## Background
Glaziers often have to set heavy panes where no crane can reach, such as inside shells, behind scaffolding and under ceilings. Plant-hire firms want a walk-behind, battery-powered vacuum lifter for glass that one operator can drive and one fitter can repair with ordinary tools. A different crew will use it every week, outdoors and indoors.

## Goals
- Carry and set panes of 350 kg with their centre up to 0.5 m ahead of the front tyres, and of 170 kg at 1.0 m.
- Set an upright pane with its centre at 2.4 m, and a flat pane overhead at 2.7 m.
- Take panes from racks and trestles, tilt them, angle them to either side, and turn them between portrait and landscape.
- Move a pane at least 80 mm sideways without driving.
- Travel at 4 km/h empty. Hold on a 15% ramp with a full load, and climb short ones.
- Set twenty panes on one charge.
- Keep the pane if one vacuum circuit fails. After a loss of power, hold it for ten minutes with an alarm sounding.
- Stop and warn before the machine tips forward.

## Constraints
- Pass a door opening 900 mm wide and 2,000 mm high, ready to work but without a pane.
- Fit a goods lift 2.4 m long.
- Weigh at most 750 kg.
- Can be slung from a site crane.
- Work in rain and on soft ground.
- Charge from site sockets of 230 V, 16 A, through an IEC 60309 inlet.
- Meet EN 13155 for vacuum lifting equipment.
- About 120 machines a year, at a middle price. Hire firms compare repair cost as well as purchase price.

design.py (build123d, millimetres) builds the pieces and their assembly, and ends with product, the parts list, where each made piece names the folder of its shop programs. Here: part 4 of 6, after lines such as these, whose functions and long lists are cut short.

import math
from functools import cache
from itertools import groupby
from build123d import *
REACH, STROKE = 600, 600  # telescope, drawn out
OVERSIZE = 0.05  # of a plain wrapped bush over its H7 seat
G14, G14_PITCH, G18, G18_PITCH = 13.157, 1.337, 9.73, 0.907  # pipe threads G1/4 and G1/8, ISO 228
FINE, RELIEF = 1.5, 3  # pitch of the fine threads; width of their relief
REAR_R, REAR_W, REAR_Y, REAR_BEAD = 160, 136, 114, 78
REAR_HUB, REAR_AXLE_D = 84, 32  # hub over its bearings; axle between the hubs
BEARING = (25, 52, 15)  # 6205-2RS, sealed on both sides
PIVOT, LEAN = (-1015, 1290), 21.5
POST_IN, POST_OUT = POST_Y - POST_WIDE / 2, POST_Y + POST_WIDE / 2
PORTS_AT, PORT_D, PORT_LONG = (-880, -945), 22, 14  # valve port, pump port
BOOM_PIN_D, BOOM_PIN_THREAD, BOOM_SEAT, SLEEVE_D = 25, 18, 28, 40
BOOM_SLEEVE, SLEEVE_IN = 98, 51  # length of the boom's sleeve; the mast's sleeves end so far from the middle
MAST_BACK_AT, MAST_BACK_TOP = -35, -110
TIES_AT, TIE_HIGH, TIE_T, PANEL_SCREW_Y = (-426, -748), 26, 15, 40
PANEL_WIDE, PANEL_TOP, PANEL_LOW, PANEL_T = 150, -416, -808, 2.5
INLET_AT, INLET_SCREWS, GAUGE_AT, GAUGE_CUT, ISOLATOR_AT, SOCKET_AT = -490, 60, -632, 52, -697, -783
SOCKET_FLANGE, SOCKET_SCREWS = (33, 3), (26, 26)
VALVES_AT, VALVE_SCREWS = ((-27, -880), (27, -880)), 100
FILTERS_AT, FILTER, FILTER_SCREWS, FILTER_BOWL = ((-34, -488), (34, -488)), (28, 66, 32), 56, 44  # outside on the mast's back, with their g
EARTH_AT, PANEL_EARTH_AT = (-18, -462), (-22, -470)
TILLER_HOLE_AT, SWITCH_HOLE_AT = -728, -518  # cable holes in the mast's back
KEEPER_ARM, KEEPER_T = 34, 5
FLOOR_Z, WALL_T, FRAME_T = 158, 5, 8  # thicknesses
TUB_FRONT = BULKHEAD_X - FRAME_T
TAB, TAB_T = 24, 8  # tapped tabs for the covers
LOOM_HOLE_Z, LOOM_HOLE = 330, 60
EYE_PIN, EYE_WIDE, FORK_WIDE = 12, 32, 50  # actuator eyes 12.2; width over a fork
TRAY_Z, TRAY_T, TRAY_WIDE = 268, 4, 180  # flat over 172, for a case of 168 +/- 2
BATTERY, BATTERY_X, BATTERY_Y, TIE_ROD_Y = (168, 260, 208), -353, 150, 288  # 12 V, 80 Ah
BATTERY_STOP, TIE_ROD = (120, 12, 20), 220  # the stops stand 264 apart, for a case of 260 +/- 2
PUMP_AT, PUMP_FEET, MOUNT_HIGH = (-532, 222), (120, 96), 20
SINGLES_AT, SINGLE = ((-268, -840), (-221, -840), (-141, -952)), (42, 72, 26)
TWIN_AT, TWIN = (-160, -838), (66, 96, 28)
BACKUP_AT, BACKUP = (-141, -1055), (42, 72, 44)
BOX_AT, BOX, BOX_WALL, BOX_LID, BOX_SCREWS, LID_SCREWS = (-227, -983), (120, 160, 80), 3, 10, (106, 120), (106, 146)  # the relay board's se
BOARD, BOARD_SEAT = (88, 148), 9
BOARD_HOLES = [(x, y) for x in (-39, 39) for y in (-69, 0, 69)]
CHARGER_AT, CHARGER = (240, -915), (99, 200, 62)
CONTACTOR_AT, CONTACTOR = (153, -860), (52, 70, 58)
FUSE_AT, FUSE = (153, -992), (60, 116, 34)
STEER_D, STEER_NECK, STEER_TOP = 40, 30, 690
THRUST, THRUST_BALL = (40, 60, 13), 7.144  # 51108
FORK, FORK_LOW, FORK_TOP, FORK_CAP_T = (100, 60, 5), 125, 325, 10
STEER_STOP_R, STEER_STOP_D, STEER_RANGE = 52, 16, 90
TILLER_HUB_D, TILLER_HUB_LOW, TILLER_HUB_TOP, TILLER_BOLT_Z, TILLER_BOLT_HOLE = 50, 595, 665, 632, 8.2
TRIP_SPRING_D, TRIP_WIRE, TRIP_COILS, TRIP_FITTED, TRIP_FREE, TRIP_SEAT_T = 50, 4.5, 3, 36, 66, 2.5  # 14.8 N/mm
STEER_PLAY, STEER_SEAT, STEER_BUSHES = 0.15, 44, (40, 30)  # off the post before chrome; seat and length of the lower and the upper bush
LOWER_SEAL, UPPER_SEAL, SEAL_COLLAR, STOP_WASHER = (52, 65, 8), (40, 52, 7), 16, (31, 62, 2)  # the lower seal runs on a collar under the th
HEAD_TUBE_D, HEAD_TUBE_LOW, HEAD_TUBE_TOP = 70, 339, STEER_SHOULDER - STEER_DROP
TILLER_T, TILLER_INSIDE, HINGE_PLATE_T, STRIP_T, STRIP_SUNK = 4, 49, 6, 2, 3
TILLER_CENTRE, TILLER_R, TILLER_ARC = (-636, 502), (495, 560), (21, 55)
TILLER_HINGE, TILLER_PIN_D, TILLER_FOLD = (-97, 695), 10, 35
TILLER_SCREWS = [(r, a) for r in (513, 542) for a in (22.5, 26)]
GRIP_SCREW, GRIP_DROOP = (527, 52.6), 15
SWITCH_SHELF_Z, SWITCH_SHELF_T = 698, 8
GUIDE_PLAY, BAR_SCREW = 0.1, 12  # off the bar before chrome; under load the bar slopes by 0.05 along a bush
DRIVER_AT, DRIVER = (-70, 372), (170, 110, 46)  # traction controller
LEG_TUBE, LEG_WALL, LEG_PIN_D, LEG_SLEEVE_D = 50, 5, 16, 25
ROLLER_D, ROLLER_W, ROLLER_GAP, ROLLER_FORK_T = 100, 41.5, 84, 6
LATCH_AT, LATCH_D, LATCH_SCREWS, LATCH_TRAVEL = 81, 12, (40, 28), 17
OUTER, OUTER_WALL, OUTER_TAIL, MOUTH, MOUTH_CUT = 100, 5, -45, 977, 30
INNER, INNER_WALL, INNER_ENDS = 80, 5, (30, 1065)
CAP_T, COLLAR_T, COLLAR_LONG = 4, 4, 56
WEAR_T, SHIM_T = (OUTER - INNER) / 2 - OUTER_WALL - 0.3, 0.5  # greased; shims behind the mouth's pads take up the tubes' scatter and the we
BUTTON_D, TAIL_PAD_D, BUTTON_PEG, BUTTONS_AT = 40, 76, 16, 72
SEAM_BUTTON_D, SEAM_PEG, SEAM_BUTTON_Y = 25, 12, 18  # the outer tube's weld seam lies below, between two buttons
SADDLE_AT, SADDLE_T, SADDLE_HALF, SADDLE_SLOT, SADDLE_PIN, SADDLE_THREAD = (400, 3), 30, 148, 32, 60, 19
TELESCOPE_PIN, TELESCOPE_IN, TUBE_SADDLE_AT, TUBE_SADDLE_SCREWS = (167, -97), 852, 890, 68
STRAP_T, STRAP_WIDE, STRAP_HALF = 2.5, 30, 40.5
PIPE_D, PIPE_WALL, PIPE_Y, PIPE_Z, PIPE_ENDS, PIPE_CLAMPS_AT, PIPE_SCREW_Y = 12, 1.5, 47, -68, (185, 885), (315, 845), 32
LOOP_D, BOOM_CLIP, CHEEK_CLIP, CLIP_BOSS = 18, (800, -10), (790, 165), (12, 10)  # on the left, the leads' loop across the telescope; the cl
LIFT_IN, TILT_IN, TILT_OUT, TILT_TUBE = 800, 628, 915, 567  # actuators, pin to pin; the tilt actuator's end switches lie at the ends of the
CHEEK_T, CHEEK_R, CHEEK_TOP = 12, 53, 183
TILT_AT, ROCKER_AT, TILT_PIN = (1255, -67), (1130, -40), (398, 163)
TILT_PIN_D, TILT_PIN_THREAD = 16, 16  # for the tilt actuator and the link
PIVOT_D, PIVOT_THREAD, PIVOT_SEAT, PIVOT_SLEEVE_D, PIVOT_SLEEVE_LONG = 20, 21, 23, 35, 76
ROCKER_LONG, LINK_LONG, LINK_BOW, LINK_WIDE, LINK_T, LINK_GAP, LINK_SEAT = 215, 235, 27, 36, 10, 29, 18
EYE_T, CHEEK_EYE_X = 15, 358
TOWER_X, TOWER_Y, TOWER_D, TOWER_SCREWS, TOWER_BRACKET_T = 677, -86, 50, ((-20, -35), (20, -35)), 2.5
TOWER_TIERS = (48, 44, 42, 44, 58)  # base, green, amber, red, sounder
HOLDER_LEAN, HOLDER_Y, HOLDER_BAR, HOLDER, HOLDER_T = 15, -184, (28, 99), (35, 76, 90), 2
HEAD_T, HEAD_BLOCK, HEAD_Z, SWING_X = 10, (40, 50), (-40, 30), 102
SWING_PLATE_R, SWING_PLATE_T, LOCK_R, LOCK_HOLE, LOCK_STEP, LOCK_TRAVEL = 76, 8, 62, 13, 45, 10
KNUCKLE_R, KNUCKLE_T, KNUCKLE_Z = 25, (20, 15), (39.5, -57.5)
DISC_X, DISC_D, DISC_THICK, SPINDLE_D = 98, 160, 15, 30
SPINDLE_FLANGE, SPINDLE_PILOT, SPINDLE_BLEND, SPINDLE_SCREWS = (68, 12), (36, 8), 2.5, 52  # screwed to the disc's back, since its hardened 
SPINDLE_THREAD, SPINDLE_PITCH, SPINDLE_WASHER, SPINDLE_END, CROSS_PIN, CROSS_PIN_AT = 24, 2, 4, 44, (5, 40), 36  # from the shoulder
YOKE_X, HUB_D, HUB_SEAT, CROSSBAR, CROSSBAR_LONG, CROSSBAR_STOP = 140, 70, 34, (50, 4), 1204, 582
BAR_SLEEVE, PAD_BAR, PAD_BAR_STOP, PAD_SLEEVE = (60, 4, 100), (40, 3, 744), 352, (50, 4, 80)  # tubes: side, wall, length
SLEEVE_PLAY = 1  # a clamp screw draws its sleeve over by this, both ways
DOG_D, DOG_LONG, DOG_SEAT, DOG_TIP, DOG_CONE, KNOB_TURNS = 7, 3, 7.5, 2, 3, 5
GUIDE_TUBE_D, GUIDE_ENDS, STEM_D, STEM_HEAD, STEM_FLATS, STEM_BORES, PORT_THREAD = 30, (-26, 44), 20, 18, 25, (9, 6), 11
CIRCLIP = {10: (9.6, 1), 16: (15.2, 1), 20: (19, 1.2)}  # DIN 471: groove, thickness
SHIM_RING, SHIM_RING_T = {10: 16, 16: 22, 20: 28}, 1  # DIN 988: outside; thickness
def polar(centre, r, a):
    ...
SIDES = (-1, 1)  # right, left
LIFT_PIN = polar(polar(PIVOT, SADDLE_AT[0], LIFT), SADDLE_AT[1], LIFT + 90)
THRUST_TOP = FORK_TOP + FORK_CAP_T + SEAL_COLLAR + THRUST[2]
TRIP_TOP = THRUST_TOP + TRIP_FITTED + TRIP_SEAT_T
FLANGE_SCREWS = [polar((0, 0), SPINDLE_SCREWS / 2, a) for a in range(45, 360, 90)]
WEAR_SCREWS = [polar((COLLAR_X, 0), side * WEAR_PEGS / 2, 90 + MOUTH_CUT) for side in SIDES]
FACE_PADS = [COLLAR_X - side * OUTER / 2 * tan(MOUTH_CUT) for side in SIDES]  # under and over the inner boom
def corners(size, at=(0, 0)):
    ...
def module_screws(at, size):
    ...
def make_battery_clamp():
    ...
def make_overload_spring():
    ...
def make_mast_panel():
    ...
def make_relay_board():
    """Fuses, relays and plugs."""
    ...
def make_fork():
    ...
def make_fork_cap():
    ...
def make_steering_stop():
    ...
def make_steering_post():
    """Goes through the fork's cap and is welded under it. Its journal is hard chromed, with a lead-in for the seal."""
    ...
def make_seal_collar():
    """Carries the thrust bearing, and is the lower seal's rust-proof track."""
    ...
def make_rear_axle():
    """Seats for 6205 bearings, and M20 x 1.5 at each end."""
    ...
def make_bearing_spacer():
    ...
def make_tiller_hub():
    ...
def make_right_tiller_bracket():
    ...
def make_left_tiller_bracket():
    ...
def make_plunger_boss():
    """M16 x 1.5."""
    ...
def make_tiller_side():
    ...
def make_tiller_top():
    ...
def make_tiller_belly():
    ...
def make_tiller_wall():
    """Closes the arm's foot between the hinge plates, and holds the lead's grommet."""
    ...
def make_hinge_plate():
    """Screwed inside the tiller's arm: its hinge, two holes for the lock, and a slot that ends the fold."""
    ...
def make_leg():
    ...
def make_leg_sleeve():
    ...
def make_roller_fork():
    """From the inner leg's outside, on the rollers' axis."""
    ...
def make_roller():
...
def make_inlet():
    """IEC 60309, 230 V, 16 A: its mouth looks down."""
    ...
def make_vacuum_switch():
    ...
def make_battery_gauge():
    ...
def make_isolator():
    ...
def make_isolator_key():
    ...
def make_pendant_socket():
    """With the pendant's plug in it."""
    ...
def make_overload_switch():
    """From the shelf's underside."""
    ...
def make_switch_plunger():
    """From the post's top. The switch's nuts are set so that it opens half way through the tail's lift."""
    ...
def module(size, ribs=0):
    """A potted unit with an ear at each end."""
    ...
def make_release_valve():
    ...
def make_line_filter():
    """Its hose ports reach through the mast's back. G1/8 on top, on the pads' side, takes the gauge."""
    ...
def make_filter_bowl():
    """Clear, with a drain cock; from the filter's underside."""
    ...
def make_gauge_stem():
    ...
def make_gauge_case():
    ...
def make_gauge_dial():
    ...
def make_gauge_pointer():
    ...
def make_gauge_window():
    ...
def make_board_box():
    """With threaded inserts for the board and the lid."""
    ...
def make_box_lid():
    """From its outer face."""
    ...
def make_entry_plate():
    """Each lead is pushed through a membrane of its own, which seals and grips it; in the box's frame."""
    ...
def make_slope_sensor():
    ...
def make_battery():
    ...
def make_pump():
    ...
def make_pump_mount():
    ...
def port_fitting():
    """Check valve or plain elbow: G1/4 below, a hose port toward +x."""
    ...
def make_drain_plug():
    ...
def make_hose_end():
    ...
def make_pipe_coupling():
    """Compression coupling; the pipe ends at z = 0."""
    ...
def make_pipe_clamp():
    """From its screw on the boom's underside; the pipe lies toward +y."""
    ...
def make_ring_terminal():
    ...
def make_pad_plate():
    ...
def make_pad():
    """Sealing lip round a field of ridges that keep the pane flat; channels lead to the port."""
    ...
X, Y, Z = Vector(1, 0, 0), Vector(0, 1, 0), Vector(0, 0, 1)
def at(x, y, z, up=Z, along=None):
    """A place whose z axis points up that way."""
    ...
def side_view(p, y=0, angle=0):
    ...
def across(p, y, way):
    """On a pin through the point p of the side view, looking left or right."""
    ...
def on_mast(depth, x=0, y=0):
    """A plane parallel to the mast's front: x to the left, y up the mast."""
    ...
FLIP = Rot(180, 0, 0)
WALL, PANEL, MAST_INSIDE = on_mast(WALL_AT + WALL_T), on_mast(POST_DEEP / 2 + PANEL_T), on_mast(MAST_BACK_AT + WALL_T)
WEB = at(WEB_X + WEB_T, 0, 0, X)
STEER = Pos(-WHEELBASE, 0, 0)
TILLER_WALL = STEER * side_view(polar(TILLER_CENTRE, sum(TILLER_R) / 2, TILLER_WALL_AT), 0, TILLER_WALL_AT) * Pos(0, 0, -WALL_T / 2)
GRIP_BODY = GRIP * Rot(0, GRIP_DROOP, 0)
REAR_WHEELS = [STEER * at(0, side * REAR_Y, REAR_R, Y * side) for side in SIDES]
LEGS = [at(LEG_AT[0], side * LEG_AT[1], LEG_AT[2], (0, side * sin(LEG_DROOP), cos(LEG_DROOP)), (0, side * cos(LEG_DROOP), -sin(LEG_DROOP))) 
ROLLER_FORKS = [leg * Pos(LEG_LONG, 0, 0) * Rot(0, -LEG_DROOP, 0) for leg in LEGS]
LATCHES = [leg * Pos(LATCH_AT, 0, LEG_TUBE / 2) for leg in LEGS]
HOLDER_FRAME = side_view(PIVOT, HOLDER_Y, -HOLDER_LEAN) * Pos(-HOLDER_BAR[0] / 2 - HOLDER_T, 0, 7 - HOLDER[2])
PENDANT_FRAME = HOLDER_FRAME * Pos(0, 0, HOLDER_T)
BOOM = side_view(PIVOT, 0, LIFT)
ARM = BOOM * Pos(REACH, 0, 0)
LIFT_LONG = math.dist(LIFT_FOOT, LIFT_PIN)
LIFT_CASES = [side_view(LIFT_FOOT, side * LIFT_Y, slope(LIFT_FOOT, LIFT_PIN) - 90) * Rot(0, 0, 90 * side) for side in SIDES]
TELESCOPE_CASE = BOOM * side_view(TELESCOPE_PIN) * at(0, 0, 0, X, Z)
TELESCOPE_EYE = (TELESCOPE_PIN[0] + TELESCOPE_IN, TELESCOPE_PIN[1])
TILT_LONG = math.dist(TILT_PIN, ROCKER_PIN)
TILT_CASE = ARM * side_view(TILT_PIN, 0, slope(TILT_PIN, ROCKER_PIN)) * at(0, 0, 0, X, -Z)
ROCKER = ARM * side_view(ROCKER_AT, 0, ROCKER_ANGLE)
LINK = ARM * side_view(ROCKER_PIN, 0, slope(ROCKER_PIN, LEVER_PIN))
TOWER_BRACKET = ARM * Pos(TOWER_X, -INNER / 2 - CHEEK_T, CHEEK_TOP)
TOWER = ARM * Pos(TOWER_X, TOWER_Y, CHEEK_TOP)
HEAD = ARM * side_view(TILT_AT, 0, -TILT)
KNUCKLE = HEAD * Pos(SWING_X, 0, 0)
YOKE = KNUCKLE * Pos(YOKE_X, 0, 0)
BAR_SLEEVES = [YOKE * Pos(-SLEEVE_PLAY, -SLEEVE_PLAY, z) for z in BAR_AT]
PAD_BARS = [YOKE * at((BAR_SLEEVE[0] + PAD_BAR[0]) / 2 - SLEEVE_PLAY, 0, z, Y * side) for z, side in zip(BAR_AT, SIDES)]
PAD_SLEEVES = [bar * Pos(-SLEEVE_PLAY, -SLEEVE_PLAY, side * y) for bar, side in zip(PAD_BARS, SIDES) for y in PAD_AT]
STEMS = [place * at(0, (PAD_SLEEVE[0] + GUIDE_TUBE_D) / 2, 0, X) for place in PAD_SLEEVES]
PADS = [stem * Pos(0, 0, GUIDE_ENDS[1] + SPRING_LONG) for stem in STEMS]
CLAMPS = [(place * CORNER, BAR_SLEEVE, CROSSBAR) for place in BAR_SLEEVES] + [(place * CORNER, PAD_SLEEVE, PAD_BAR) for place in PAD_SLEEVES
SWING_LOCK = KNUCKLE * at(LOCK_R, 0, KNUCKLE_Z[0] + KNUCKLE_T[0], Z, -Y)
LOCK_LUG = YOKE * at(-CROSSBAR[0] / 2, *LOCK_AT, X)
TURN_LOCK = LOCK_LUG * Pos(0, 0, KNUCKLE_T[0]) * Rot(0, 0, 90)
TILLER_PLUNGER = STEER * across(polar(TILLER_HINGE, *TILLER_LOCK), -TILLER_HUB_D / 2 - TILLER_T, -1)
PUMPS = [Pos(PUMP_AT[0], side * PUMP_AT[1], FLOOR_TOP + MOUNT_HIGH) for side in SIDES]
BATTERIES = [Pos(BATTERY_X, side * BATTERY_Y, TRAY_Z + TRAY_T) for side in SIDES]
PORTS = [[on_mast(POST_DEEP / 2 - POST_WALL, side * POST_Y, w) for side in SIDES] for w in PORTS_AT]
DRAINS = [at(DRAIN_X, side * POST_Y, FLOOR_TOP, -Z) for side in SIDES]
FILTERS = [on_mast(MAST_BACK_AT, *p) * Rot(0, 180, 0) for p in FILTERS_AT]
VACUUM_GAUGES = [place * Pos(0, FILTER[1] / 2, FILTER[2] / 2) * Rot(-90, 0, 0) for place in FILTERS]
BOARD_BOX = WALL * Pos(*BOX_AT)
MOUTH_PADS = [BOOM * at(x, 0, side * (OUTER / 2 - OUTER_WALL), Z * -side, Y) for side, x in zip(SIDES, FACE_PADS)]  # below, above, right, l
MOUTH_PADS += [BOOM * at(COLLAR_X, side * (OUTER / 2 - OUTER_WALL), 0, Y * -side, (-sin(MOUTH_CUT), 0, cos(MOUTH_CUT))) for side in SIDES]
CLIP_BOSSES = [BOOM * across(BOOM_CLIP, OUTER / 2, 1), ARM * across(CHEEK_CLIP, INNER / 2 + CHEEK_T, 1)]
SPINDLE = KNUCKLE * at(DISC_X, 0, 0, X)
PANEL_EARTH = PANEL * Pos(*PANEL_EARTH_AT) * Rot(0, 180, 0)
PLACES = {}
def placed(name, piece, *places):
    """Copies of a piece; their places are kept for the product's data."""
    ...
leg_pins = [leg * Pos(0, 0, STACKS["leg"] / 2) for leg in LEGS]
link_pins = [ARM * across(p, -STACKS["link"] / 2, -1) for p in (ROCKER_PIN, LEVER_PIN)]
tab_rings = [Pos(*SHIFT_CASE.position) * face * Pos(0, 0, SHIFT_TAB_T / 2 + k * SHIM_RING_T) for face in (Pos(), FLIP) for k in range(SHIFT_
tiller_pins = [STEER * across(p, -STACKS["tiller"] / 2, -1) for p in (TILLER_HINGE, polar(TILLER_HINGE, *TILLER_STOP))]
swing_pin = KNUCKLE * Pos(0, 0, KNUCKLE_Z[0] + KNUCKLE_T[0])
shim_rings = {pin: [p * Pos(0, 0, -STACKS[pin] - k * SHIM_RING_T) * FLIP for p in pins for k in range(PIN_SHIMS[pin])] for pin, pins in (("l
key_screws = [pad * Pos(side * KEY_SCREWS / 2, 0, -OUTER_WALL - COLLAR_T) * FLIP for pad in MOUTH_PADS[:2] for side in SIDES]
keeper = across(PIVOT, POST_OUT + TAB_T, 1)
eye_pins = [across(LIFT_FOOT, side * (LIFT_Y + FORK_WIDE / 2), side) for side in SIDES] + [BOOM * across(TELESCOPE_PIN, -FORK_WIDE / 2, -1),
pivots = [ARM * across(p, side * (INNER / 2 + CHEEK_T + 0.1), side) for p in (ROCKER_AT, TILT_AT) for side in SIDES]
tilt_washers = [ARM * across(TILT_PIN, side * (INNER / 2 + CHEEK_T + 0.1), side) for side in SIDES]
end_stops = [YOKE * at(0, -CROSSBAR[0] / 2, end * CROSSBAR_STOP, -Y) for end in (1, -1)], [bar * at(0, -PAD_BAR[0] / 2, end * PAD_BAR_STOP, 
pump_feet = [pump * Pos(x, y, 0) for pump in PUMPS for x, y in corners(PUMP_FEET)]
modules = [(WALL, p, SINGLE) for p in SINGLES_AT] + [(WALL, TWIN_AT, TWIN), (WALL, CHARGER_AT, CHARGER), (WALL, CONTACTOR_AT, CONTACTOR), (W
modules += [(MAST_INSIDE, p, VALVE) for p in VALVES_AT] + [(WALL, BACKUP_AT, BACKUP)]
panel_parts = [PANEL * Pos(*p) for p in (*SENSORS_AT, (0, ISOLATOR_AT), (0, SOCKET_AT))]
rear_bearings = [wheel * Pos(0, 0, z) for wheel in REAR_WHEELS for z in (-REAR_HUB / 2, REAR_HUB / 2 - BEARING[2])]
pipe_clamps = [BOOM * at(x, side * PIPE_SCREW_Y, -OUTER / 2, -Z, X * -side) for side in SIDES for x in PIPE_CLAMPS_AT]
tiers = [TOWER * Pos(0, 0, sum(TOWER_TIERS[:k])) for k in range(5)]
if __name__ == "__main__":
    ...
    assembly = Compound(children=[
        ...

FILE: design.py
        *placed("Upper steering bush", ring(STEER_D, STEER_SEAT, STEER_BUSHES[1]), STEER * Pos(0, 0, HEAD_TUBE_TOP - UPPER_SEAL[2] - 1 - STEER_BUSHES[1])),  # Upper steering bush
        *placed("Lower steering bush", ring(STEER_D, STEER_SEAT, STEER_BUSHES[0]), STEER * Pos(0, 0, TRIP_TOP + 4)),  # Lower steering bush
        *placed("Spring seat", ring(STEER_D, TRIP_SPRING_D, TRIP_SEAT_T), STEER * Pos(0, 0, TRIP_TOP - TRIP_SEAT_T)),  # Spring seat
        *placed("Overload spring", make_overload_spring(), STEER * Pos(0, 0, THRUST_TOP)),  # Overload spring
        *placed("Thrust race", thrust_washer(THRUST[0] + 2, THRUST[1]), STEER * Pos(0, 0, THRUST_TOP) * FLIP),  # Thrust race
        *placed("Thrust balls", make_thrust_balls(), PLACES["Thrust race"][0] * Pos(0, 0, THRUST[2] / 2)),  # Thrust balls
        *placed("Thrust washer", thrust_washer(THRUST[0], THRUST[1] - 0.2), STEER * Pos(0, 0, THRUST_TOP - THRUST[2])),  # Thrust washer
        *placed("Seal collar", make_seal_collar(), STEER * Pos(0, 0, FORK_TOP + FORK_CAP_T)),  # Seal collar
        *placed("Lower steering seal", shaft_seal(*LOWER_SEAL), STEER * Pos(0, 0, HEAD_TUBE_LOW)),  # Lower steering seal
        *placed("Fork", make_fork(), STEER),  # Fork
        *placed("Fork cap", make_fork_cap(), STEER * Pos(0, 0, FORK_TOP)),  # Fork cap
        *placed("Steering post", make_steering_post(), STEER),  # Steering post
        *placed("Steering stop", make_steering_stop(), STEER * Pos(-STEER_STOP_R, 0, FORK_TOP)),  # Steering stop
        *placed("Rear axle", make_rear_axle(), STEER * at(0, 0, REAR_R, Y)),  # Rear axle
        *placed("Rear rim", make_rear_rim(), *REAR_WHEELS),  # Rear rim
        *placed("Rear tyre", make_rear_tyre(), *REAR_WHEELS),  # Rear tyre
        *placed("Bearing inner ring", ring(BEARING[0], 33.6, BEARING[2]), *rear_bearings),  # Bearing inner ring
        *placed("Bearing outer ring", ring(34.1, *BEARING[1:]), *rear_bearings),  # Bearing outer ring
        *placed("Bearing spacer", make_bearing_spacer(), *[p * Pos(0, 0, BEARING[2]) for p in rear_bearings[::2]]),  # Bearing spacer
        *placed("Axle nut", lock_nut(20), *[wheel * Pos(0, 0, REAR_HUB / 2) for wheel in REAR_WHEELS]),  # Axle nut
        *placed("Tiller hub", make_tiller_hub(), STEER),  # Tiller hub
        *placed("Right tiller bracket", make_right_tiller_bracket(), STEER * Pos(0, -(TILLER_HUB_D + TILLER_T) / 2, 0)),  # Right tiller bracket
        *placed("Left tiller bracket", make_left_tiller_bracket(), STEER * Pos(0, (TILLER_HUB_D + TILLER_T) / 2, 0)),  # Left tiller bracket
        *placed("Plunger boss", make_plunger_boss(), TILLER_PLUNGER),  # Plunger boss
        *placed("Tiller bolt", socket_screw(8, 70), STEER * across((0, TILLER_BOLT_Z), TILLER_HUB_D / 2 + TILLER_T, 1)),  # Tiller bolt
        *placed("Tiller nut", lock_nut(8), STEER * across((0, TILLER_BOLT_Z), -TILLER_HUB_D / 2 - TILLER_T, -1)),  # Tiller nut
        *placed("Tiller plunger", make_plunger_body(), TILLER_PLUNGER * Pos(0, 0, 22)),  # Tiller plunger
        *placed("Plunger knob", make_plunger_knob(), *PLACES["Tiller plunger"]),  # Plunger knob
        *placed("Tiller pin", make_tiller_pin(), *tiller_pins),  # Tiller pin
        *placed("Shim ring 10", shim_ring(TILLER_PIN_D), *shim_rings["tiller"], *tab_rings),  # Shim ring 10
        *placed("Tiller side", make_tiller_side(), *[STEER * side_view(TILLER_CENTRE, side * (TILLER_INSIDE + TILLER_T) / 2) for side in SIDES]),  # Tiller side
        *placed("Tiller top", make_tiller_top(), STEER * side_view(TILLER_CENTRE)),  # Tiller top
        *placed("Tiller belly", make_tiller_belly(), STEER * side_view(TILLER_CENTRE)),  # Tiller belly
        *placed("Tiller wall", make_tiller_wall(), TILLER_WALL),  # Tiller wall
        *placed("Hinge plate", make_hinge_plate(), *[STEER * Pos(0, side * (TILLER_INSIDE - HINGE_PLATE_T) / 2, 0) for side in SIDES]),  # Hinge plate
        *placed("Tiller screw", button_screw(6, 10), *[STEER * across(polar(TILLER_CENTRE, *p), side * (TILLER_INSIDE / 2 + TILLER_T), side) for side in SIDES for p in TILLER_SCREWS]),  # Tiller screw
        *placed("Tiller head", make_tiller_head(), GRIP_BODY),  # Tiller head
        *placed("Throttle", make_throttle(), *[GRIP_BODY * at(GRIP_AXIS[0], side * 60, GRIP_AXIS[1], -Y) for side in SIDES]),  # Throttle
        *placed("Belly button", make_belly_button(), GRIP_BODY * Pos(GRIP_ROWS[-1][0], 0, GRIP_ROWS[-1][3])),  # Belly button
        *placed("Key pad", make_key_pad(), GRIP_BODY * Pos(*KEY_PAD_AT)),  # Key pad
        *placed("Grip switch", make_grip_switch(), *[GRIP_BODY * Pos(*p) for p in GRIP_SWITCHES_AT]),  # Grip switch
        *placed("Grip screw", socket_screw(6, 20), *[STEER * across(polar(TILLER_CENTRE, *GRIP_SCREW), side * (TILLER_INSIDE / 2 + TILLER_T), side) for side in SIDES]),  # Grip screw
        *placed("Overload switch", make_overload_switch(), STEER * Pos(0, 0, SWITCH_SHELF_Z)),  # Overload switch
        *placed("Switch plunger", make_switch_plunger(), STEER * Pos(0, 0, STEER_TOP)),  # Switch plunger
        *placed("Switch nut", nut(16, 22, 5), STEER * Pos(0, 0, SWITCH_SHELF_Z + SWITCH_SHELF_T), STEER * Pos(0, 0, SWITCH_SHELF_Z) * FLIP),  # Switch nut
        *placed("Leg", make_leg(), *LEGS),  # Leg
        *placed("Leg sleeve", make_leg_sleeve(), *LEGS),  # Leg sleeve
        *placed("Roller fork", make_roller_fork(), *ROLLER_FORKS),  # Roller fork
        *placed("Screw boss", make_screw_boss(), *[fork * at(ROLLER_FORK_T, 0, 0, -X) for fork in ROLLER_FORKS], *[p * Pos(0, 0, corner_reach(*tube[:2]) - 7) for p, tube, _ in CLAMPS]),  # Screw boss
        *placed("Roller", make_roller(), *[fork * at(ROLLER_FORK_T + 0.3 + k * (ROLLER_W + 0.4), 0, 0, X) for fork in ROLLER_FORKS for k in (0, 1)]),  # Roller
        *placed("Roller axle", shoulder_screw(ROLLER_GAP + ROLLER_FORK_T), *[fork * at(ROLLER_FORK_T, 0, 0, X) for fork in ROLLER_FORKS]),  # Roller axle
        *placed("Leg pin", make_leg_pin(), *leg_pins),  # Leg pin
        *placed("Shim ring 16", shim_ring(LEG_PIN_D), *shim_rings["leg"], *shim_rings["link"]),  # Shim ring 16
        *placed("Circlip 16", circlip(LEG_PIN_D), *[p * Pos(0, 0, -GRIPS[pin]) * FLIP for pin, pins in (("leg", leg_pins), ("link", link_pins)) for p in pins]),  # Circlip 16
        *placed("Leg latch", make_latch_body(), *LATCHES),  # Leg latch
        *placed("Latch bolt", make_latch_bolt(), *LATCHES),  # Latch bolt
        *placed("Latch screw", button_screw(5, 8), *[latch * Pos(*p, 2.5) for latch in LATCHES for p in corners(LATCH_SCREWS)]),  # Latch screw
        *placed("Lift actuator", actuator_case(True), *LIFT_CASES),  # Lift actuator
        *placed("Lift tube", actuator_tube(LIFT_IN - 26), *LIFT_CASES),  # Lift tube
        *placed("Lift rod", actuator_rod(LIFT_IN, True), *[case * Pos(0, 0, LIFT_LONG) for case in LIFT_CASES]),  # Lift rod
        *placed("Eye pin", shoulder_screw(FORK_WIDE), *[p * Pos(0, 0, -FORK_WIDE) for p in eye_pins]),  # Eye pin
        *placed("Eye nut", lock_nut(10), *[p * Pos(0, 0, -FORK_WIDE - 2) * FLIP for p in eye_pins]),  # Eye nut
        *placed("Eye washer", ring(10.5, 20, 2), *[p * Pos(0, 0, -FORK_WIDE) * FLIP for p in eye_pins]),  # Eye washer
        *placed("Saddle pin", shoulder_screw(SADDLE_PIN), *[across(LIFT_PIN, side * (SADDLE_HALF - SADDLE_PIN), side) for side in SIDES]),  # Saddle pin
        *placed("Boom pin", make_boom_pin(), across(PIVOT, 0, -1)),  # Boom pin
        *placed("Pin keeper", make_pin_keeper(), keeper),  # Pin keeper
        *placed("Keeper screw", button_screw(6, 12), keeper * Pos(KEEPER_ARM, 0, KEEPER_T)),  # Keeper screw
        *placed("Holder bar", make_holder_bar(), across(PIVOT, -POST_OUT - TAB_T - 0.3, -1)),  # Holder bar
        *placed("Holder screw", socket_screw(8, 110), PLACES["Holder bar"][0] * Pos(0, 0, HOLDER_BAR[1])),  # Holder screw
        *placed("Pendant holder", make_pendant_holder(), HOLDER_FRAME * Pos(HOLDER_T, 0, 0)),  # Pendant holder
        *placed("Holder hook", make_holder_hook(), *[HOLDER_FRAME * Pos(HOLDER_T, side * (HOLDER[1] / 2 - HOLDER_T - 12), 0) for side in SIDES]),  # Holder hook
        *placed("Pendant", make_pendant(), PENDANT_FRAME),  # Pendant
        *placed("Stop button", dowel(30, 9), PENDANT_FRAME * at(-28, 0, 152, -X)),  # Stop button
        *placed("Outer boom", make_outer_boom(), BOOM),  # Outer boom
        *placed("Boom cap", make_boom_cap(), BOOM * at(OUTER_TAIL, 0, 0, -X)),  # Boom cap
        *placed("Boom sleeve", make_boom_sleeve(), BOOM * at(0, 0, 0, Y)),  # Boom sleeve
        *placed("Boom bush", flanged_bush(BOOM_PIN_D, BOOM_SEAT, 21.5, 35), *[BOOM * at(0, side * BOOM_SLEEVE / 2, 0, Y * side) for side in SIDES]),  # Boom bush
        *placed("Collar side", make_collar_side(), *[BOOM * Pos(0, side * (OUTER + COLLAR_T) / 2, 0) for side in SIDES]),  # Collar side
        *placed("Collar strip", make_collar_strip(), *[BOOM * at(x, 0, side * OUTER / 2, Z * side) for side, x in zip(SIDES, FACE_PADS)]),  # Collar strip
        *placed("Saddle", make_saddle(), BOOM * Pos(SADDLE_AT[0], 0, 0)),  # Saddle
        *placed("Boom eye", make_boom_eye(), BOOM * Pos(2, 0, 0)),  # Boom eye
        *placed("Case lug", make_case_lug(), *[BOOM * side_view(TELESCOPE_PIN, side * (FORK_WIDE - FRAME_T) / 2) for side in SIDES]),  # Case lug
        *placed("Pad shim", make_pad_shim(), *MOUTH_PADS),  # Pad shim
        *placed("Wear pad", make_wear_pad(), *[p * Pos(0, 0, SHIM_T) for p in MOUTH_PADS]),  # Wear pad
        *placed("Pad key", make_pad_key(), *MOUTH_PADS[:2]),  # Pad key
        *placed("Key washer", ring(5.3, 10, 1), *key_screws),  # Key washer
        *placed("Key screw", button_screw(5, 14), *[p * Pos(0, 0, 1) for p in key_screws]),  # Key screw
        *placed("Pad screw", button_screw(6, 12), *[BOOM * across(p, side * (OUTER / 2 + COLLAR_T), side) for side in SIDES for p in WEAR_SCREWS]),  # Pad screw
        *placed("Clip boss", make_clip_boss(), *CLIP_BOSSES),  # Clip boss
        *placed("Loop clip", make_loop_clip(), *[p * Pos(0, 0, CLIP_BOSS[1]) for p in CLIP_BOSSES]),  # Loop clip
        *placed("Clip screw", button_screw(5, 10), *[p * Pos(0, 0, 1.8) for p in PLACES["Loop clip"]]),  # Clip screw
        *placed("Vacuum pipe", make_vacuum_pipe(), *[BOOM * at(PIPE_ENDS[0], side * PIPE_Y, PIPE_Z, X) for side in SIDES]),  # Vacuum pipe
        *placed("Pipe coupling", make_pipe_coupling(), *[BOOM * at(x, side * PIPE_Y, PIPE_Z, X * k, Z) for side in SIDES for x, k in zip(PIPE_ENDS, SIDES)]),  # Pipe coupling
        *placed("Pipe clamp", make_pipe_clamp(), *pipe_clamps),  # Pipe clamp
        *placed("Clamp screw", button_screw(5, 12), *[p * Pos(0, 0, 7) for p in pipe_clamps]),  # Clamp screw
        *placed("Telescope actuator", actuator_case(False), TELESCOPE_CASE),  # Telescope actuator
        *placed("Telescope tube", actuator_tube(TELESCOPE_IN - 30), TELESCOPE_CASE),  # Telescope tube
        *placed("Telescope rod", actuator_rod(TELESCOPE_IN, False), TELESCOPE_CASE * Pos(0, 0, TELESCOPE_IN + REACH)),  # Telescope rod
        *placed("Tube saddle", make_tube_saddle(), BOOM * Pos(TUBE_SADDLE_AT, 0, -OUTER / 2)),  # Tube saddle
        *placed("Saddle screw", button_screw(5, 8), *[BOOM * at(TUBE_SADDLE_AT, side * TUBE_SADDLE_SCREWS / 2, -OUTER / 2 - STRAP_T, -Z) for side in SIDES]),  # Saddle screw
        *placed("Inner boom", make_inner_boom(), ARM),  # Inner boom
        *placed("Inner cap", make_inner_cap(), ARM * mouth_plane(INNER_ENDS[1]).location),  # Inner cap
        *placed("Wear button", make_wear_button(), *[ARM * Pos(BUTTONS_AT, 0, 0) * Rot(a, 0, 0) * Pos(0, 0, INNER / 2) for a in (90, 270)]),  # Wear button
        *placed("Seam button", make_seam_button(), *[ARM * at(BUTTONS_AT, side * SEAM_BUTTON_Y, -INNER / 2, -Z) for side in SIDES]),  # Seam button
        *placed("Tail pad", make_tail_pad(), ARM * Pos(BUTTONS_AT, 0, INNER / 2)),  # Tail pad
        *placed("Cheek", make_cheek(), *[ARM * Pos(0, side * (INNER + CHEEK_T) / 2, 0) for side in SIDES]),  # Cheek
        *placed("Cheek eye", make_cheek_eye(), ARM * Pos(CHEEK_EYE_X, 0, 0)),  # Cheek eye
        *placed("Cheek boss", make_cheek_boss(), *[ARM * across(TILT_PIN, side * INNER / 2, -side) for side in SIDES]),  # Cheek boss
        *placed("Rod lug", make_rod_lug(), *[ARM * side_view(TELESCOPE_EYE, side * (FORK_WIDE - FRAME_T) / 2) for side in SIDES]),  # Rod lug
        *placed("Tower bracket", make_tower_bracket(), TOWER_BRACKET),  # Tower bracket
        *placed("Tower screw", button_screw(5, 12), *[TOWER_BRACKET * across(p, -TOWER_BRACKET_T, -1) for p in TOWER_SCREWS]),  # Tower screw
        *placed("Tower base", make_tower_base(), tiers[0]),  # Tower base
        *placed("Green lamp", tower_tier(TOWER_TIERS[1]), tiers[1]),  # Green lamp
        *placed("Amber lamp", tower_tier(TOWER_TIERS[2]), tiers[2]),  # Amber lamp
        *placed("Red lamp", tower_tier(TOWER_TIERS[3]), tiers[3]),  # Red lamp
        *placed("Sounder", make_sounder(), tiers[4]),  # Sounder
        *placed("Tilt actuator", actuator_case(False, TILT_PIN_D), TILT_CASE),  # Tilt actuator
        *placed("Tilt tube", actuator_tube(TILT_TUBE), TILT_CASE),  # Tilt tube
        *placed("Tilt rod", actuator_rod(TILT_IN, False, TILT_PIN_D), TILT_CASE * Pos(0, 0, TILT_LONG)),  # Tilt rod
        *placed("Tilt pin", make_tilt_pin(), ARM * across(TILT_PIN, 0, -1)),  # Tilt pin
        *placed("Tilt washer", ring(8.4, 24, 2), *tilt_washers),  # Tilt washer
        *placed("Tilt bolt", hex_bolt(8, 16), *[p * Pos(0, 0, 2) for p in tilt_washers]),  # Tilt bolt
        *placed("Pivot pin", make_pivot_pin(), *[ARM * across(p, 0, -1) for p in (ROCKER_AT, TILT_AT)]),  # Pivot pin
        *placed("Pivot washer", ring(10.5, 30, 2.5), *pivots),  # Pivot washer
        *placed("Pivot bolt", hex_bolt(10, 20), *[p * Pos(0, 0, 2.5) for p in pivots]),  # Pivot bolt
        *placed("Pivot sleeve", make_pivot_sleeve(), *PLACES["Pivot pin"]),  # Pivot sleeve
        *placed("Pivot bush", flanged_bush(PIVOT_D, PIVOT_SEAT, 21.5, 30), *[ARM * across(p, side * PIVOT_SLEEVE_LONG / 2, side) for p in (ROCKER_AT, TILT_AT) for side in SIDES], KNUCKLE * Pos(0, 0, HEAD_Z[1] + SWING_PLATE_T), KNUCKLE * Pos(0, 0, HEAD_Z[0]) * FLIP),  # Pivot bush
        *placed("Rocker", make_rocker(), *[ROCKER * Pos(0, side * (HEAD_BLOCK[1] + HEAD_T) / 2, 0) for side in SIDES]),  # Rocker
        *placed("Curved link", make_curved_link(), *[LINK * Pos(0, side * (LINK_GAP + LINK_T) / 2, 0) for side in SIDES]),  # Curved link
        *placed("Link spacer", make_link_spacer(), LINK * at(LINK_LONG / 2, 0, LINK_BOW, Y)),  # Link spacer
        *placed("Link bush", ring(TILT_PIN_D, LINK_SEAT + OVERSIZE, LINK_T), *[LINK * at(x, side * LINK_GAP / 2, 0, Y * side) for side in SIDES for x in (0, LINK_LONG)]),  # Link bush
        *placed("Link pin", make_link_pin(), *link_pins),  # Link pin
        *placed("Head side", make_head_side(), *[HEAD * Pos(0, side * (HEAD_BLOCK[1] + HEAD_T) / 2, 0) for side in SIDES]),  # Head side
        *placed("Head block", make_head_block(), KNUCKLE * Pos(0, 0, HEAD_Z[0])),  # Head block
        *placed("Swing plate", make_swing_plate(), KNUCKLE * Pos(0, 0, HEAD_Z[1])),  # Swing plate
        *placed("Knuckle top", make_knuckle_top(), KNUCKLE * Pos(0, 0, KNUCKLE_Z[0])),  # Knuckle top
        *placed("Knuckle bottom", make_knuckle_bottom(), KNUCKLE * Pos(0, 0, KNUCKLE_Z[1])),  # Knuckle bottom
        *placed("Index disc", make_index_disc(), SPINDLE),  # Index disc
        *placed("Spindle", make_spindle(), SPINDLE),  # Spindle
        *placed("Flange screw", socket_screw(8, 25), *[SPINDLE * Pos(*p, -SPINDLE_FLANGE[1]) * FLIP for p in FLANGE_SCREWS]),  # Flange screw
        *placed("Swing pin", make_swing_pin(), swing_pin),  # Swing pin
        *placed("Shim ring 20", shim_ring(PIVOT_D), *shim_rings["swing"]),  # Shim ring 20
        *placed("Circlip 20", circlip(PIVOT_D), swing_pin * Pos(0, 0, -GRIPS["swing"]) * FLIP),  # Circlip 20
        *placed("Spring lock", make_lock_body(), SWING_LOCK, TURN_LOCK),  # Spring lock
        *placed("Lock bolt", make_lock_bolt(), SWING_LOCK, TURN_LOCK),  # Lock bolt
        *placed("Spindle washer", ring(25, 44, SPINDLE_WASHER), SPINDLE * Pos(0, 0, SPINDLE_SHOULDER)),  # Spindle washer
        *placed("Spindle nut", lock_nut(SPINDLE_THREAD), SPINDLE * Pos(0, 0, SPINDLE_SHOULDER + SPINDLE_WASHER)),  # Spindle nut
        *placed("Cross pin", spring_pin(*CROSS_PIN), SPINDLE * at(0, 0, SPINDLE_SHOULDER + CROSS_PIN_AT, Y)),  # Cross pin
        *placed("Yoke hub", make_yoke_hub(), YOKE * at(0, 0, 0, X, Z)),  # Yoke hub
        *placed("Hub bush", flanged_bush(SPINDLE_D, HUB_SEAT, 16, 42), *[YOKE * at(side * CROSSBAR[0] / 2, 0, 0, X * side) for side in SIDES]),  # Hub bush
        *placed("Crossbar", make_crossbar(), YOKE, YOKE * FLIP),  # Crossbar
        *placed("Lock lug", make_lock_lug(), LOCK_LUG),  # Lock lug
        *placed("Crossbar plug", tube_plug(*CROSSBAR), *[half * Pos(0, 0, CROSSBAR_LONG / 2) for half in PLACES["Crossbar"]]),  # Crossbar plug
        *placed("Crossbar screw", button_screw(6, 60), *end_stops[0]),  # Crossbar screw
        *placed("Bar sleeve", make_bar_sleeve(), *BAR_SLEEVES),  # Bar sleeve
        *placed("Pad bar", make_pad_bar(), *PAD_BARS),  # Pad bar
        *placed("Bar plug", tube_plug(*PAD_BAR[:2]), *[bar * at(0, 0, end * PAD_BAR[2] / 2, Z * end) for bar in PAD_BARS for end in SIDES]),  # Bar plug
        *placed("Pad bar screw", button_screw(6, 50), *end_stops[1]),  # Pad bar screw
        *placed("Stop nut", lock_nut(6), *[p * Pos(0, 0, -tube[0]) * FLIP for stops, tube in zip(end_stops, (CROSSBAR, PAD_BAR)) for p in stops]),  # Stop nut
        *placed("Star knob", make_star_knob(), *[p * Pos(0, 0, corner_reach(*bar[:2]) - DOG_LONG - SLEEVE_PLAY * math.sqrt(2)) for p, _, bar in CLAMPS]),  # Star knob
        *placed("Pad sleeve", make_pad_sleeve(), *PAD_SLEEVES),  # Pad sleeve
        *placed("Stem guide", make_stem_guide(), *STEMS),  # Stem guide
        *placed("Pad stem", make_pad_stem(), *STEMS),  # Pad stem
        *placed("Pad spring", make_pad_spring(), *[stem * Pos(0, 0, GUIDE_ENDS[1]) for stem in STEMS]),  # Pad spring
        *placed("Stem seal", o_ring(13, 1.5), *[pad * Pos(0, 0, RELIEF / 2) for pad in PADS]),  # Stem seal
        *placed("Pad plate", make_pad_plate(), *PADS),  # Pad plate
        *placed("Pad", make_pad(), *PADS),  # Pad
        *placed("Hose end", make_hose_end(), *[stem * Pos(0, 0, GUIDE_ENDS[0] - STEM_HEAD) * FLIP for stem in STEMS]),  # Hose end

        *placed("Mast panel", make_mast_panel(), PANEL * Pos(0, 0, -PANEL_T)),  # Mast panel
        *placed("Panel screw", button_screw(6, 12), *[PANEL * Pos(side * PANEL_SCREW_Y, w) for side in SIDES for w in TIES_AT]),  # Panel screw
        *placed("Inlet base", make_inlet_base(), PANEL * Pos(0, INLET_AT)),  # Inlet base
        *placed("Mains inlet", make_inlet(), PANEL * Pos(0, INLET_AT, 32)),  # Mains inlet
        *placed("Inlet screw", socket_screw(4, 12), *[PANEL * Pos(0, INLET_AT + side * INLET_SCREWS / 2, -PANEL_T) * FLIP for side in SIDES]),  # Inlet screw
        *placed("Vacuum switch", make_vacuum_switch(), *panel_parts[:2]),  # Vacuum switch
        *placed("Isolator", make_isolator(), panel_parts[2]),  # Isolator
        *placed("Isolator key", make_isolator_key(), panel_parts[2] * Pos(0, 0, 12)),  # Isolator key
        *placed("Pendant socket", make_pendant_socket(), panel_parts[3]),  # Pendant socket
        *placed("Socket screw", socket_screw(3, 6), *[panel_parts[3] * Pos(*p, SOCKET_FLANGE[1]) for p in corners(SOCKET_SCREWS)]),  # Socket screw
        *placed("Panel nut", nut(20, 24, 5), *[p * Pos(0, 0, -PANEL_T) * FLIP for p in panel_parts[:3]], TOWER * Pos(0, 0, -TOWER_BRACKET_T) * FLIP),  # Panel nut
        *placed("Battery gauge", make_battery_gauge(), PANEL * Pos(0, GAUGE_AT)),  # Battery gauge
        *placed("Gauge nut", ring(GAUGE_CUT, 62, 8), PANEL * Pos(0, GAUGE_AT, -PANEL_T) * FLIP),  # Gauge nut
        *placed("Actuator controller", module(SINGLE), *[WALL * Pos(*p) for p in SINGLES_AT]),  # Actuator controller
        *placed("Lift controller", module(TWIN), WALL * Pos(*TWIN_AT)),  # Lift controller
        *placed("Charger", module(CHARGER, 7), WALL * Pos(*CHARGER_AT)),  # Charger
        *placed("Contactor", module(CONTACTOR), WALL * Pos(*CONTACTOR_AT)),  # Contactor
        *placed("Fuse block", module(FUSE), WALL * Pos(*FUSE_AT)),  # Fuse block
        *placed("Traction controller", module(DRIVER, 5), WEB * Pos(*DRIVER_AT)),  # Traction controller
        *placed("Release valve", make_release_valve(), *[MAST_INSIDE * Pos(*p) for p in VALVES_AT]),  # Release valve
        *placed("Line filter", make_line_filter(), *FILTERS),  # Line filter
        *placed("Filter bowl", make_filter_bowl(), *[p * at(0, -FILTER[1] / 2, FILTER[2] / 2, -Y) for p in FILTERS]),  # Filter bowl
        *placed("Filter screw", socket_screw(4, 12), *[MAST_INSIDE * Pos(x, y + side * FILTER_SCREWS / 2) for x, y in FILTERS_AT for side in SIDES]),  # Filter screw
        *placed("Vacuum gauge stem", make_gauge_stem(), *VACUUM_GAUGES),  # Vacuum gauge stem
        *placed("Vacuum gauge", make_gauge_case(), *VACUUM_GAUGES),  # Vacuum gauge
        *placed("Vacuum gauge dial", make_gauge_dial(), *VACUUM_GAUGES),  # Vacuum gauge dial
        *placed("Vacuum gauge pointer", make_gauge_pointer(), *VACUUM_GAUGES),  # Vacuum gauge pointer
        *placed("Vacuum gauge window", make_gauge_window(), *VACUUM_GAUGES),  # Vacuum gauge window
        *placed("Backup battery", module(BACKUP), WALL * Pos(*BACKUP_AT)),  # Backup battery
        *placed("Module screw", socket_screw(4, 8), *[wall * Pos(*p, 3) for wall, middle, size in modules for p in module_screws(middle, size)], *[BOARD_BOX * Pos(*p, BOX_WALL) for p in corners(BOX_SCREWS)]),  # Module screw
        *placed("Earth terminal", make_ring_terminal(), MAST_INSIDE * Pos(*EARTH_AT), PANEL_EARTH * Pos(0, 0, PANEL_T)),  # Earth terminal
        *placed("Earth stud", clinch_stud(5, 12), PANEL_EARTH),  # Earth stud
        *placed("Earth nut", lock_nut(5), PANEL_EARTH * Pos(0, 0, PANEL_T + 1)),  # Earth nut
        *placed("Earth screw", button_screw(5, 6), MAST_INSIDE * Pos(*EARTH_AT, 1)),  # Earth screw
        *placed("Board box", make_board_box(), BOARD_BOX),  # Board box
        *placed("Entry plate", make_entry_plate(), BOARD_BOX),  # Entry plate
        *placed("Relay board", make_relay_board(), BOARD_BOX * Pos(0, 0, BOARD_SEAT)),  # Relay board
        *placed("Slope sensor", make_slope_sensor(), BOARD_BOX * Pos(0, 0, BOARD_SEAT + 1.6)),  # Slope sensor
        *placed("Board screw", socket_screw(3, 6), *[BOARD_BOX * Pos(*p, BOARD_SEAT + 1.6) for p in BOARD_HOLES]),  # Board screw
        *placed("Box lid", make_box_lid(), BOARD_BOX * Pos(0, 0, BOX[2] + BOX_LID) * FLIP),  # Box lid
        *placed("Lid screw", socket_screw(4, 16), *[BOARD_BOX * Pos(*p, BOX[2] + BOX_LID) for p in corners(LID_SCREWS)]),  # Lid screw
        *placed("Pump mount", make_pump_mount(), *[p * Pos(0, 0, -MOUNT_HIGH) for p in pump_feet]),  # Pump mount
        *placed("Mount screw", button_screw(6, 10), *[p * Pos(0, 0, -MOUNT_HIGH - WALL_T) * FLIP for p in pump_feet]),  # Mount screw
        *placed("Vacuum pump", make_pump(), *PUMPS),  # Vacuum pump
        *placed("Pump nut", lock_nut(6), *[p * Pos(0, 0, 3) for p in pump_feet]),  # Pump nut
        *placed("Hose elbow", port_fitting(), *[p * Pos(0, 0, PORT_LONG) * Rot(0, 0, 90 + 90 * side) for p, side in zip(PORTS[0], SIDES)]),  # Hose elbow
        *placed("Check valve", port_fitting(), *[p * Pos(0, 0, PORT_LONG) * Rot(0, 0, 90 - 90 * side) for p, side in zip(PORTS[1], SIDES)]),  # Check valve
        *placed("Drain plug", make_drain_plug(), *[p * Pos(0, 0, PORT_LONG) for p in DRAINS]),  # Drain plug
        *placed("Battery", make_battery(), *BATTERIES),  # Battery
        *placed("Battery clamp", make_battery_clamp(), Pos(BATTERY_X, 0, TRAY_Z + TRAY_T + BATTERY[2])),  # Battery clamp
        *placed("Battery rod", threaded_rod(6, TIE_ROD), *[Pos(BATTERY_X, side * TIE_ROD_Y, TRAY_Z + 2 * TRAY_T + TIE_ROD) for side in SIDES]),  # Battery rod
        *placed("Battery nut", lock_nut(6), *[PLACES["Battery clamp"][0] * Pos(0, side * TIE_ROD_Y, WALL_T) for side in SIDES]),  # Battery nut
        *placed("Loom grommet", grommet(LOOM_HOLE, FRAME_T), at(TUB_FRONT, 0, LOOM_HOLE_Z, X)),  # Loom grommet
        *placed("Lead grommet", grommet(20, WALL_T), *[on_mast(MAST_BACK_AT, 0, w) for w in (TILLER_HOLE_AT, SWITCH_HOLE_AT)], TILLER_WALL * Pos(0, 0, WALL_T) * FLIP),  # Lead grommet
    ])

    # ======== The product ========
    def every(*names):
        return [f"{name}-{k + 1}" for name in names for k in range(len(PLACES[name]))]

    def some(name, *numbers):
        return [f"{name}-{k}" for k in numbers]

    def nth(k, *names):
        """The share of these pieces that belongs to the k-th of a pair."""
        return [copy for name in names for copy in every(name)[k * len(PLACES[name]) // 2:(k + 1) * len(PLACES[name]) // 2]]

    def place_of(copy):
        name, number = copy.rsplit("-", 1)
        return PLACES[name][int(number) - 1]

    def point(place, *offset):
        return [round(v, 3) for v in (place * Pos(*offset or (0, 0, 0))).position]

    def way(place, local=Z):
        return [round(v, 6) for v in (place * Pos(local)).position - place.position]

    def made(material, finish, *names):
        return {name: {"folder": name.lower().replace(" ", "_"), "material": material, "finish": finish} for name in names}

    def bought(what, finish, material=None, grams=None, *threads):
        return {key: value for key, value in {"bought": what, "finish": finish, "material": material, "grams": grams, "threads": list(threads)}.items() if value}

    def male(d, pitch, a, b):
        return {"male": True, "d": d, "pitch": pitch, "from": a if isinstance(a, list) else [0, 0, a], "to": b if isinstance(b, list) else [0, 0, b]}

    def female(*thread):
        return {**male(*thread), "male": False}

    def joined(kind, first, second):
        """Pairs in order; the shorter list is shared out evenly."""
        first, second = (every(c) if isinstance(c, str) else c for c in (first, second))
        n = max(len(first), len(second))
        return [[first[k * len(first) // n], second[k * len(second) // n], kind] for k in range(n)]

    def weld(first, second):
        return joined("weld", first, second)

    def press(first, second):
        return joined("press", first, second)

    def hinge(name, on, moves, place, local=Z, span=None, **more):
        return {"name": name, "type": "hinge", "on": on, "moves": moves, "at": point(place), "axis": way(place, local), **({"range": span} if span else {}), **more}

    def slide(name, on, moves, place, local, span, **more):
        return {**hinge(name, on, moves, place, local, span, **more), "type": "slide"}

    def put(copies, local=Z, travel=60, frame=None, singly=False):
        """Steps for copies that come from that side of their own place, or of a frame; those from one side share a step."""
        steps = {}
        for copy in every(copies) if isinstance(copies, str) else copies:
            side = way(frame or place_of(copy), local)
            steps.setdefault(copy if singly else str(side), {"put": [], "from": side, "travel": travel})["put"].append(copy)
        return list(steps.values())

    def lay(copies, side=Z, travel=60, singly=False):
        return put(copies, side, travel, FLOOR, singly)

    def group(name, first, steps, side, travel):
        return [{"group": name, "steps": [{"put": first}, *steps]}, {"put": ["@" + name], "from": [round(v, 6) for v in side], "travel": travel}]

    FLOOR = Pos(0, 0, FLOOR_Z)
    HANDS = ("right", "left")
    S235, S355, DC01, PIN_STEEL, ACETAL = "mild steel S235", "structural steel S355", "steel DC01", "alloy steel 42CrMo4", "acetal (POM)"
    YELLOW, ZINC, BLACK, WHITE, ALUMINIUM = "#f5a400 paint", "zinc steel", "black plastic", "white plastic", "aluminium"
    LIFTER, TELESCOPER, TILTER = (f"electric linear actuator 24 V, {rating}, with brake, end switches and Hall sensors" for rating in
                                  ("16000 N, 18000 N peak, 10 mm/s, stroke 500", "10000 N, 15 mm/s, stroke 600", f"22000 N, 24000 N peak, 7 mm/s, stroke {TILT_OUT - TILT_IN}"))
    SHIFTER, TRANSAXLE = "electric linear actuator 24 V, 6000 N, 5 mm/s, stroke 100, self-locking", "transaxle gear motor 24 V, 1500 W, 1:32, axle load 1000 kg, with differential and spring brake of 16 N m"
    FRONT_WHEEL, REAR_WHEEL = "wheel 16 x 6.50-8, foam-filled turf tyre, 4 holes on 100", "wheel 13 x 5.00-6, foam-filled turf tyre, hub for 6205-2RS bearings"
    TILLER_HEAD, TOWER_LIGHT, PENDANT = "tiller head 24 V with throttles, keys and belly switch", "tower light 24 V, 3 W, three LED tiers and sounder", "pendant 24 V with eight axis keys, grip key, two momentary release keys with a make and a break contact each, and stop button"
    THRUST_BEARING, PLUNGER, LATCH, LOCK = "thrust ball bearing 51108, 40 x 60 x 13", "index plunger M16 x 1.5, pin 10, with its spring", "spring bolt 12 on a plate 60 x 40", "spring bolt 12, M20 x 1.5, with cam lever"
    PAD, INLET, ISOLATOR = "vacuum pad 400, EPDM on an aluminium plate, M16 x 1.5", "wall inlet IEC 60309, 230 V, 16 A, 2P+E", "battery isolator 24 V, 100 A, with key"
    LIMIT_SWITCH = "plunger limit switch 24 V, 3 A, M16 x 1.5, with its spring"
    LINE_FILTER, VACUUM_GAUGE = "flange-mounted vacuum filter 30 um with water trap, clear bowl and drain, push-in for hose 10, gauge port G1/8", "Bourdon vacuum gauge 40 with a splash-proof window, -1 to 0 bar, G1/8"
    SEALED_BOX = "enclosure 120 x 160, IP66, with threaded inserts and a membrane entry plate for 18 leads"
    G14_MALE = male(G14, G14_PITCH, 0, -8)

    pieces = {
        **made(S355, YELLOW, "Floor", "Bulkhead", "Keel", "Foot plate", "Mast post", "Mast gable", "Mast sleeve", "Port boss", "Mast back", "Loom guide", "Mast tie", "Right rear wall", "Left rear wall", "Cover tab", "Battery stop", "Tail side", "Tail bottom", "Tail top",
               "Tail end", "Weight stud", "Switch shelf", "Lug pad", "Rod tab", "Leg plate", "Leg stop", "Leg spacer", "Carriage side", "Carriage web", "Axle seat", "Case tab",
               "Tiller hub", "Right tiller bracket", "Left tiller bracket", "Plunger boss", "Tiller side", "Tiller wall", "Hinge plate", "Leg", "Leg sleeve", "Holder bar", "Outer boom", "Boom cap", "Boom sleeve", "Collar side",
               "Collar strip", "Saddle", "Boom eye", "Case lug", "Inner boom", "Inner cap", "Cheek", "Cheek eye", "Cheek boss", "Rod lug", "Clip boss"),
        **made(S235, YELLOW, "Mast cap", "Battery tray", "Roller fork"),
        **made(DC01, YELLOW, "Right cover", "Left cover", "Hood skin", "Hood side", "Mudguard", "Tiller top", "Tiller belly", "Pendant holder", "Holder hook", "Mast panel"),
        **made(S235, "#c8202a paint", "Counterweight"),
        **made(S355, ZINC, "Head tube", "Guide lug", "Fork", "Fork cap", "Steering stop", "Rear axle", "Battery clamp", "Bearing spacer", "Screw boss", "Boom pin", "Pin keeper", "Pivot sleeve", "Rocker", "Curved link", "Link spacer", "Head side", "Head block", "Swing plate", "Knuckle top", "Knuckle bottom",
               "Index disc", "Yoke hub", "Crossbar", "Lock lug", "Bar sleeve", "Pad bar", "Pad sleeve", "Stem guide", "Pad key", "Deck brace"),
        **made(PIN_STEEL, ZINC, "Shift pin", "Tiller pin", "Leg pin", "Pivot pin", "Tilt pin", "Link pin", "Swing pin", "Spindle"),  # quenched and tempered as sold
        **made("steel C45", "chrome", "Guide bar"),
        **made(S355, "chrome", "Steering post"),
        **made(DC01, ZINC, "Tower bracket"),
        **made(S235, ZINC, "Tube saddle"),
        **made("stainless steel 304", "stainless steel", "Vacuum pipe", "Pad spring", "Pad shim", "Lug shim", "Seal collar"),
        **made("stainless steel 420", "stainless steel", "Pad stem"),  # quenched and tempered as sold
        **made("spring steel", ZINC, "Overload spring"),
        **made(ACETAL, WHITE, "Roller", "Wear pad", "Wear button", "Seam button", "Tail pad"),
        **made("FR4", "green plastic", "Relay board"),
        # Every screw that has no lock nut goes in with thread locker, which is not listed as a join
        **{name: bought(size, ZINC) for size, names in {
            "ISO4017 M8x16": ["Tilt bolt"], "ISO4017 M10x20": ["Pivot bolt"], "ISO4017 M10x80": ["Lug bolt"], "ISO4017 M12x30": ["Weight bolt"], "ISO4017 M12x35": ["Axle bolt"], f"ISO4026 M6x{BAR_SCREW}": ["Bar screw"], f"ROD M6x{TIE_ROD}": ["Battery rod"],
            "ISO4762 M3x6": ["Board screw", "Socket screw"], "ISO4762 M4x8": ["Module screw"], "ISO4762 M4x12": ["Inlet screw", "Filter screw"], "ISO4762 M4x16": ["Lid screw"], "ISO4762 M6x20": ["Grip screw"], "ISO4762 M8x25": ["Flange screw"], "ISO4762 M8x70": ["Tiller bolt"], "ISO4762 M8x110": ["Holder screw"],
            "ISO7380 M5x6": ["Earth screw"], "ISO7380 M5x8": ["Latch screw", "Saddle screw"], "ISO7380 M5x10": ["Clip screw"], "ISO7380 M5x12": ["Tower screw", "Clamp screw"],
            "ISO7380 M5x14": ["Key screw"], "ISO7380 M6x8": ["Brace screw"], "ISO7380 M6x10": ["Cover screw", "Tiller screw", "Mount screw"],
            "ISO7380 M6x12": ["Hood screw", "Pad screw", "Keeper screw", "Panel screw"], "ISO7380 M6x50": ["Pad bar screw"], "ISO7380 M6x60": ["Crossbar screw"],
            "ISO7040 M5": ["Earth nut"], "ISO7040 M6": ["Stop nut", "Pump nut", "Battery nut"], "ISO7040 M8": ["Tiller nut"], "ISO7040 M10": ["Eye nut"],
            "ISO7089 M5": ["Key washer"], "ISO7089 M10": ["Eye washer", "Lug washer"], "ISO7089 M24": ["Spindle washer"], "STUD M5x12": ["Earth stud"], "BEARING 6205-2RS": ["Bearing inner ring", "Bearing outer ring"]}.items() for name in names},
        **{f"Circlip {d}": bought(f"shaft circlip DIN 471 {d} x {t}, groove {groove} x {t + 0.1:.1f}", "blackened steel", "spring steel") | {"flexible": True} for d, (groove, t) in CIRCLIP.items()},
        **{f"Shim ring {d}": bought(f"shim ring {d} x {outside} x {SHIM_RING_T}, steel, DIN 988", "ground steel", "steel") for d, outside in SHIM_RING.items()},
        **{name: bought("rotary shaft seal {} x {} x {}, type AS, nbr".format(*size), "black rubber", "rubber NBR", grams) for name, size, grams in (("Lower steering seal", LOWER_SEAL, 18), ("Upper steering seal", UPPER_SEAL, 12))},
        **{name: bought(what, "#8c7a55 paint", "steel") for name, what in {
            "Guide bush": "wrapped composite bush 35 x 39 x 20", "Lower steering bush": "wrapped composite bush 40 x 44 x 40", "Link bush": "wrapped composite bush 16 x 18 x 10",
            "Upper steering bush": "wrapped composite bush 40 x 44 x 30", "Boom bush": "flanged composite bush 25 x 28 x 21.5, flange 35", "Pivot bush": "flanged composite bush 20 x 23 x 21.5, flange 30",
            "Hub bush": "flanged composite bush 30 x 34 x 16, flange 42"}.items()},
        **{name: bought(f"shoulder screw 12 x {long}, M10, ISO 7379, 12.9", "blackened steel", "steel", None, male(10, 1.5, -3, -16)) for name, long in
           (("Eye pin", FORK_WIDE), ("Saddle pin", SADDLE_PIN), ("Roller axle", ROLLER_GAP + ROLLER_FORK_T))},
        "Weight washer": bought("heavy washer DIN 6340, 13 x 35 x 5", ZINC, "steel"),
        "Tilt washer": bought("large washer ISO 7093, 8.4 x 24 x 2", ZINC, "steel"),
        "Stem seal": bought("ORING 13x1.5", "black rubber"),
        "Cover plug": bought("snap-in hole plug 25", BLACK, "PA6"),
        "Pivot washer": bought("large washer ISO 7093, 10.5 x 30 x 2.5", ZINC, "steel"),
        "Wheel nut": bought("wheel nut M12 x 1.5", ZINC, "steel", None, female(12, 1.5, 0, 10.8)),
        "Axle nut": bought("lock nut M20 x 1.5, ISO 10512", ZINC, "steel", None, female(20, 1.5, 0, 18)),
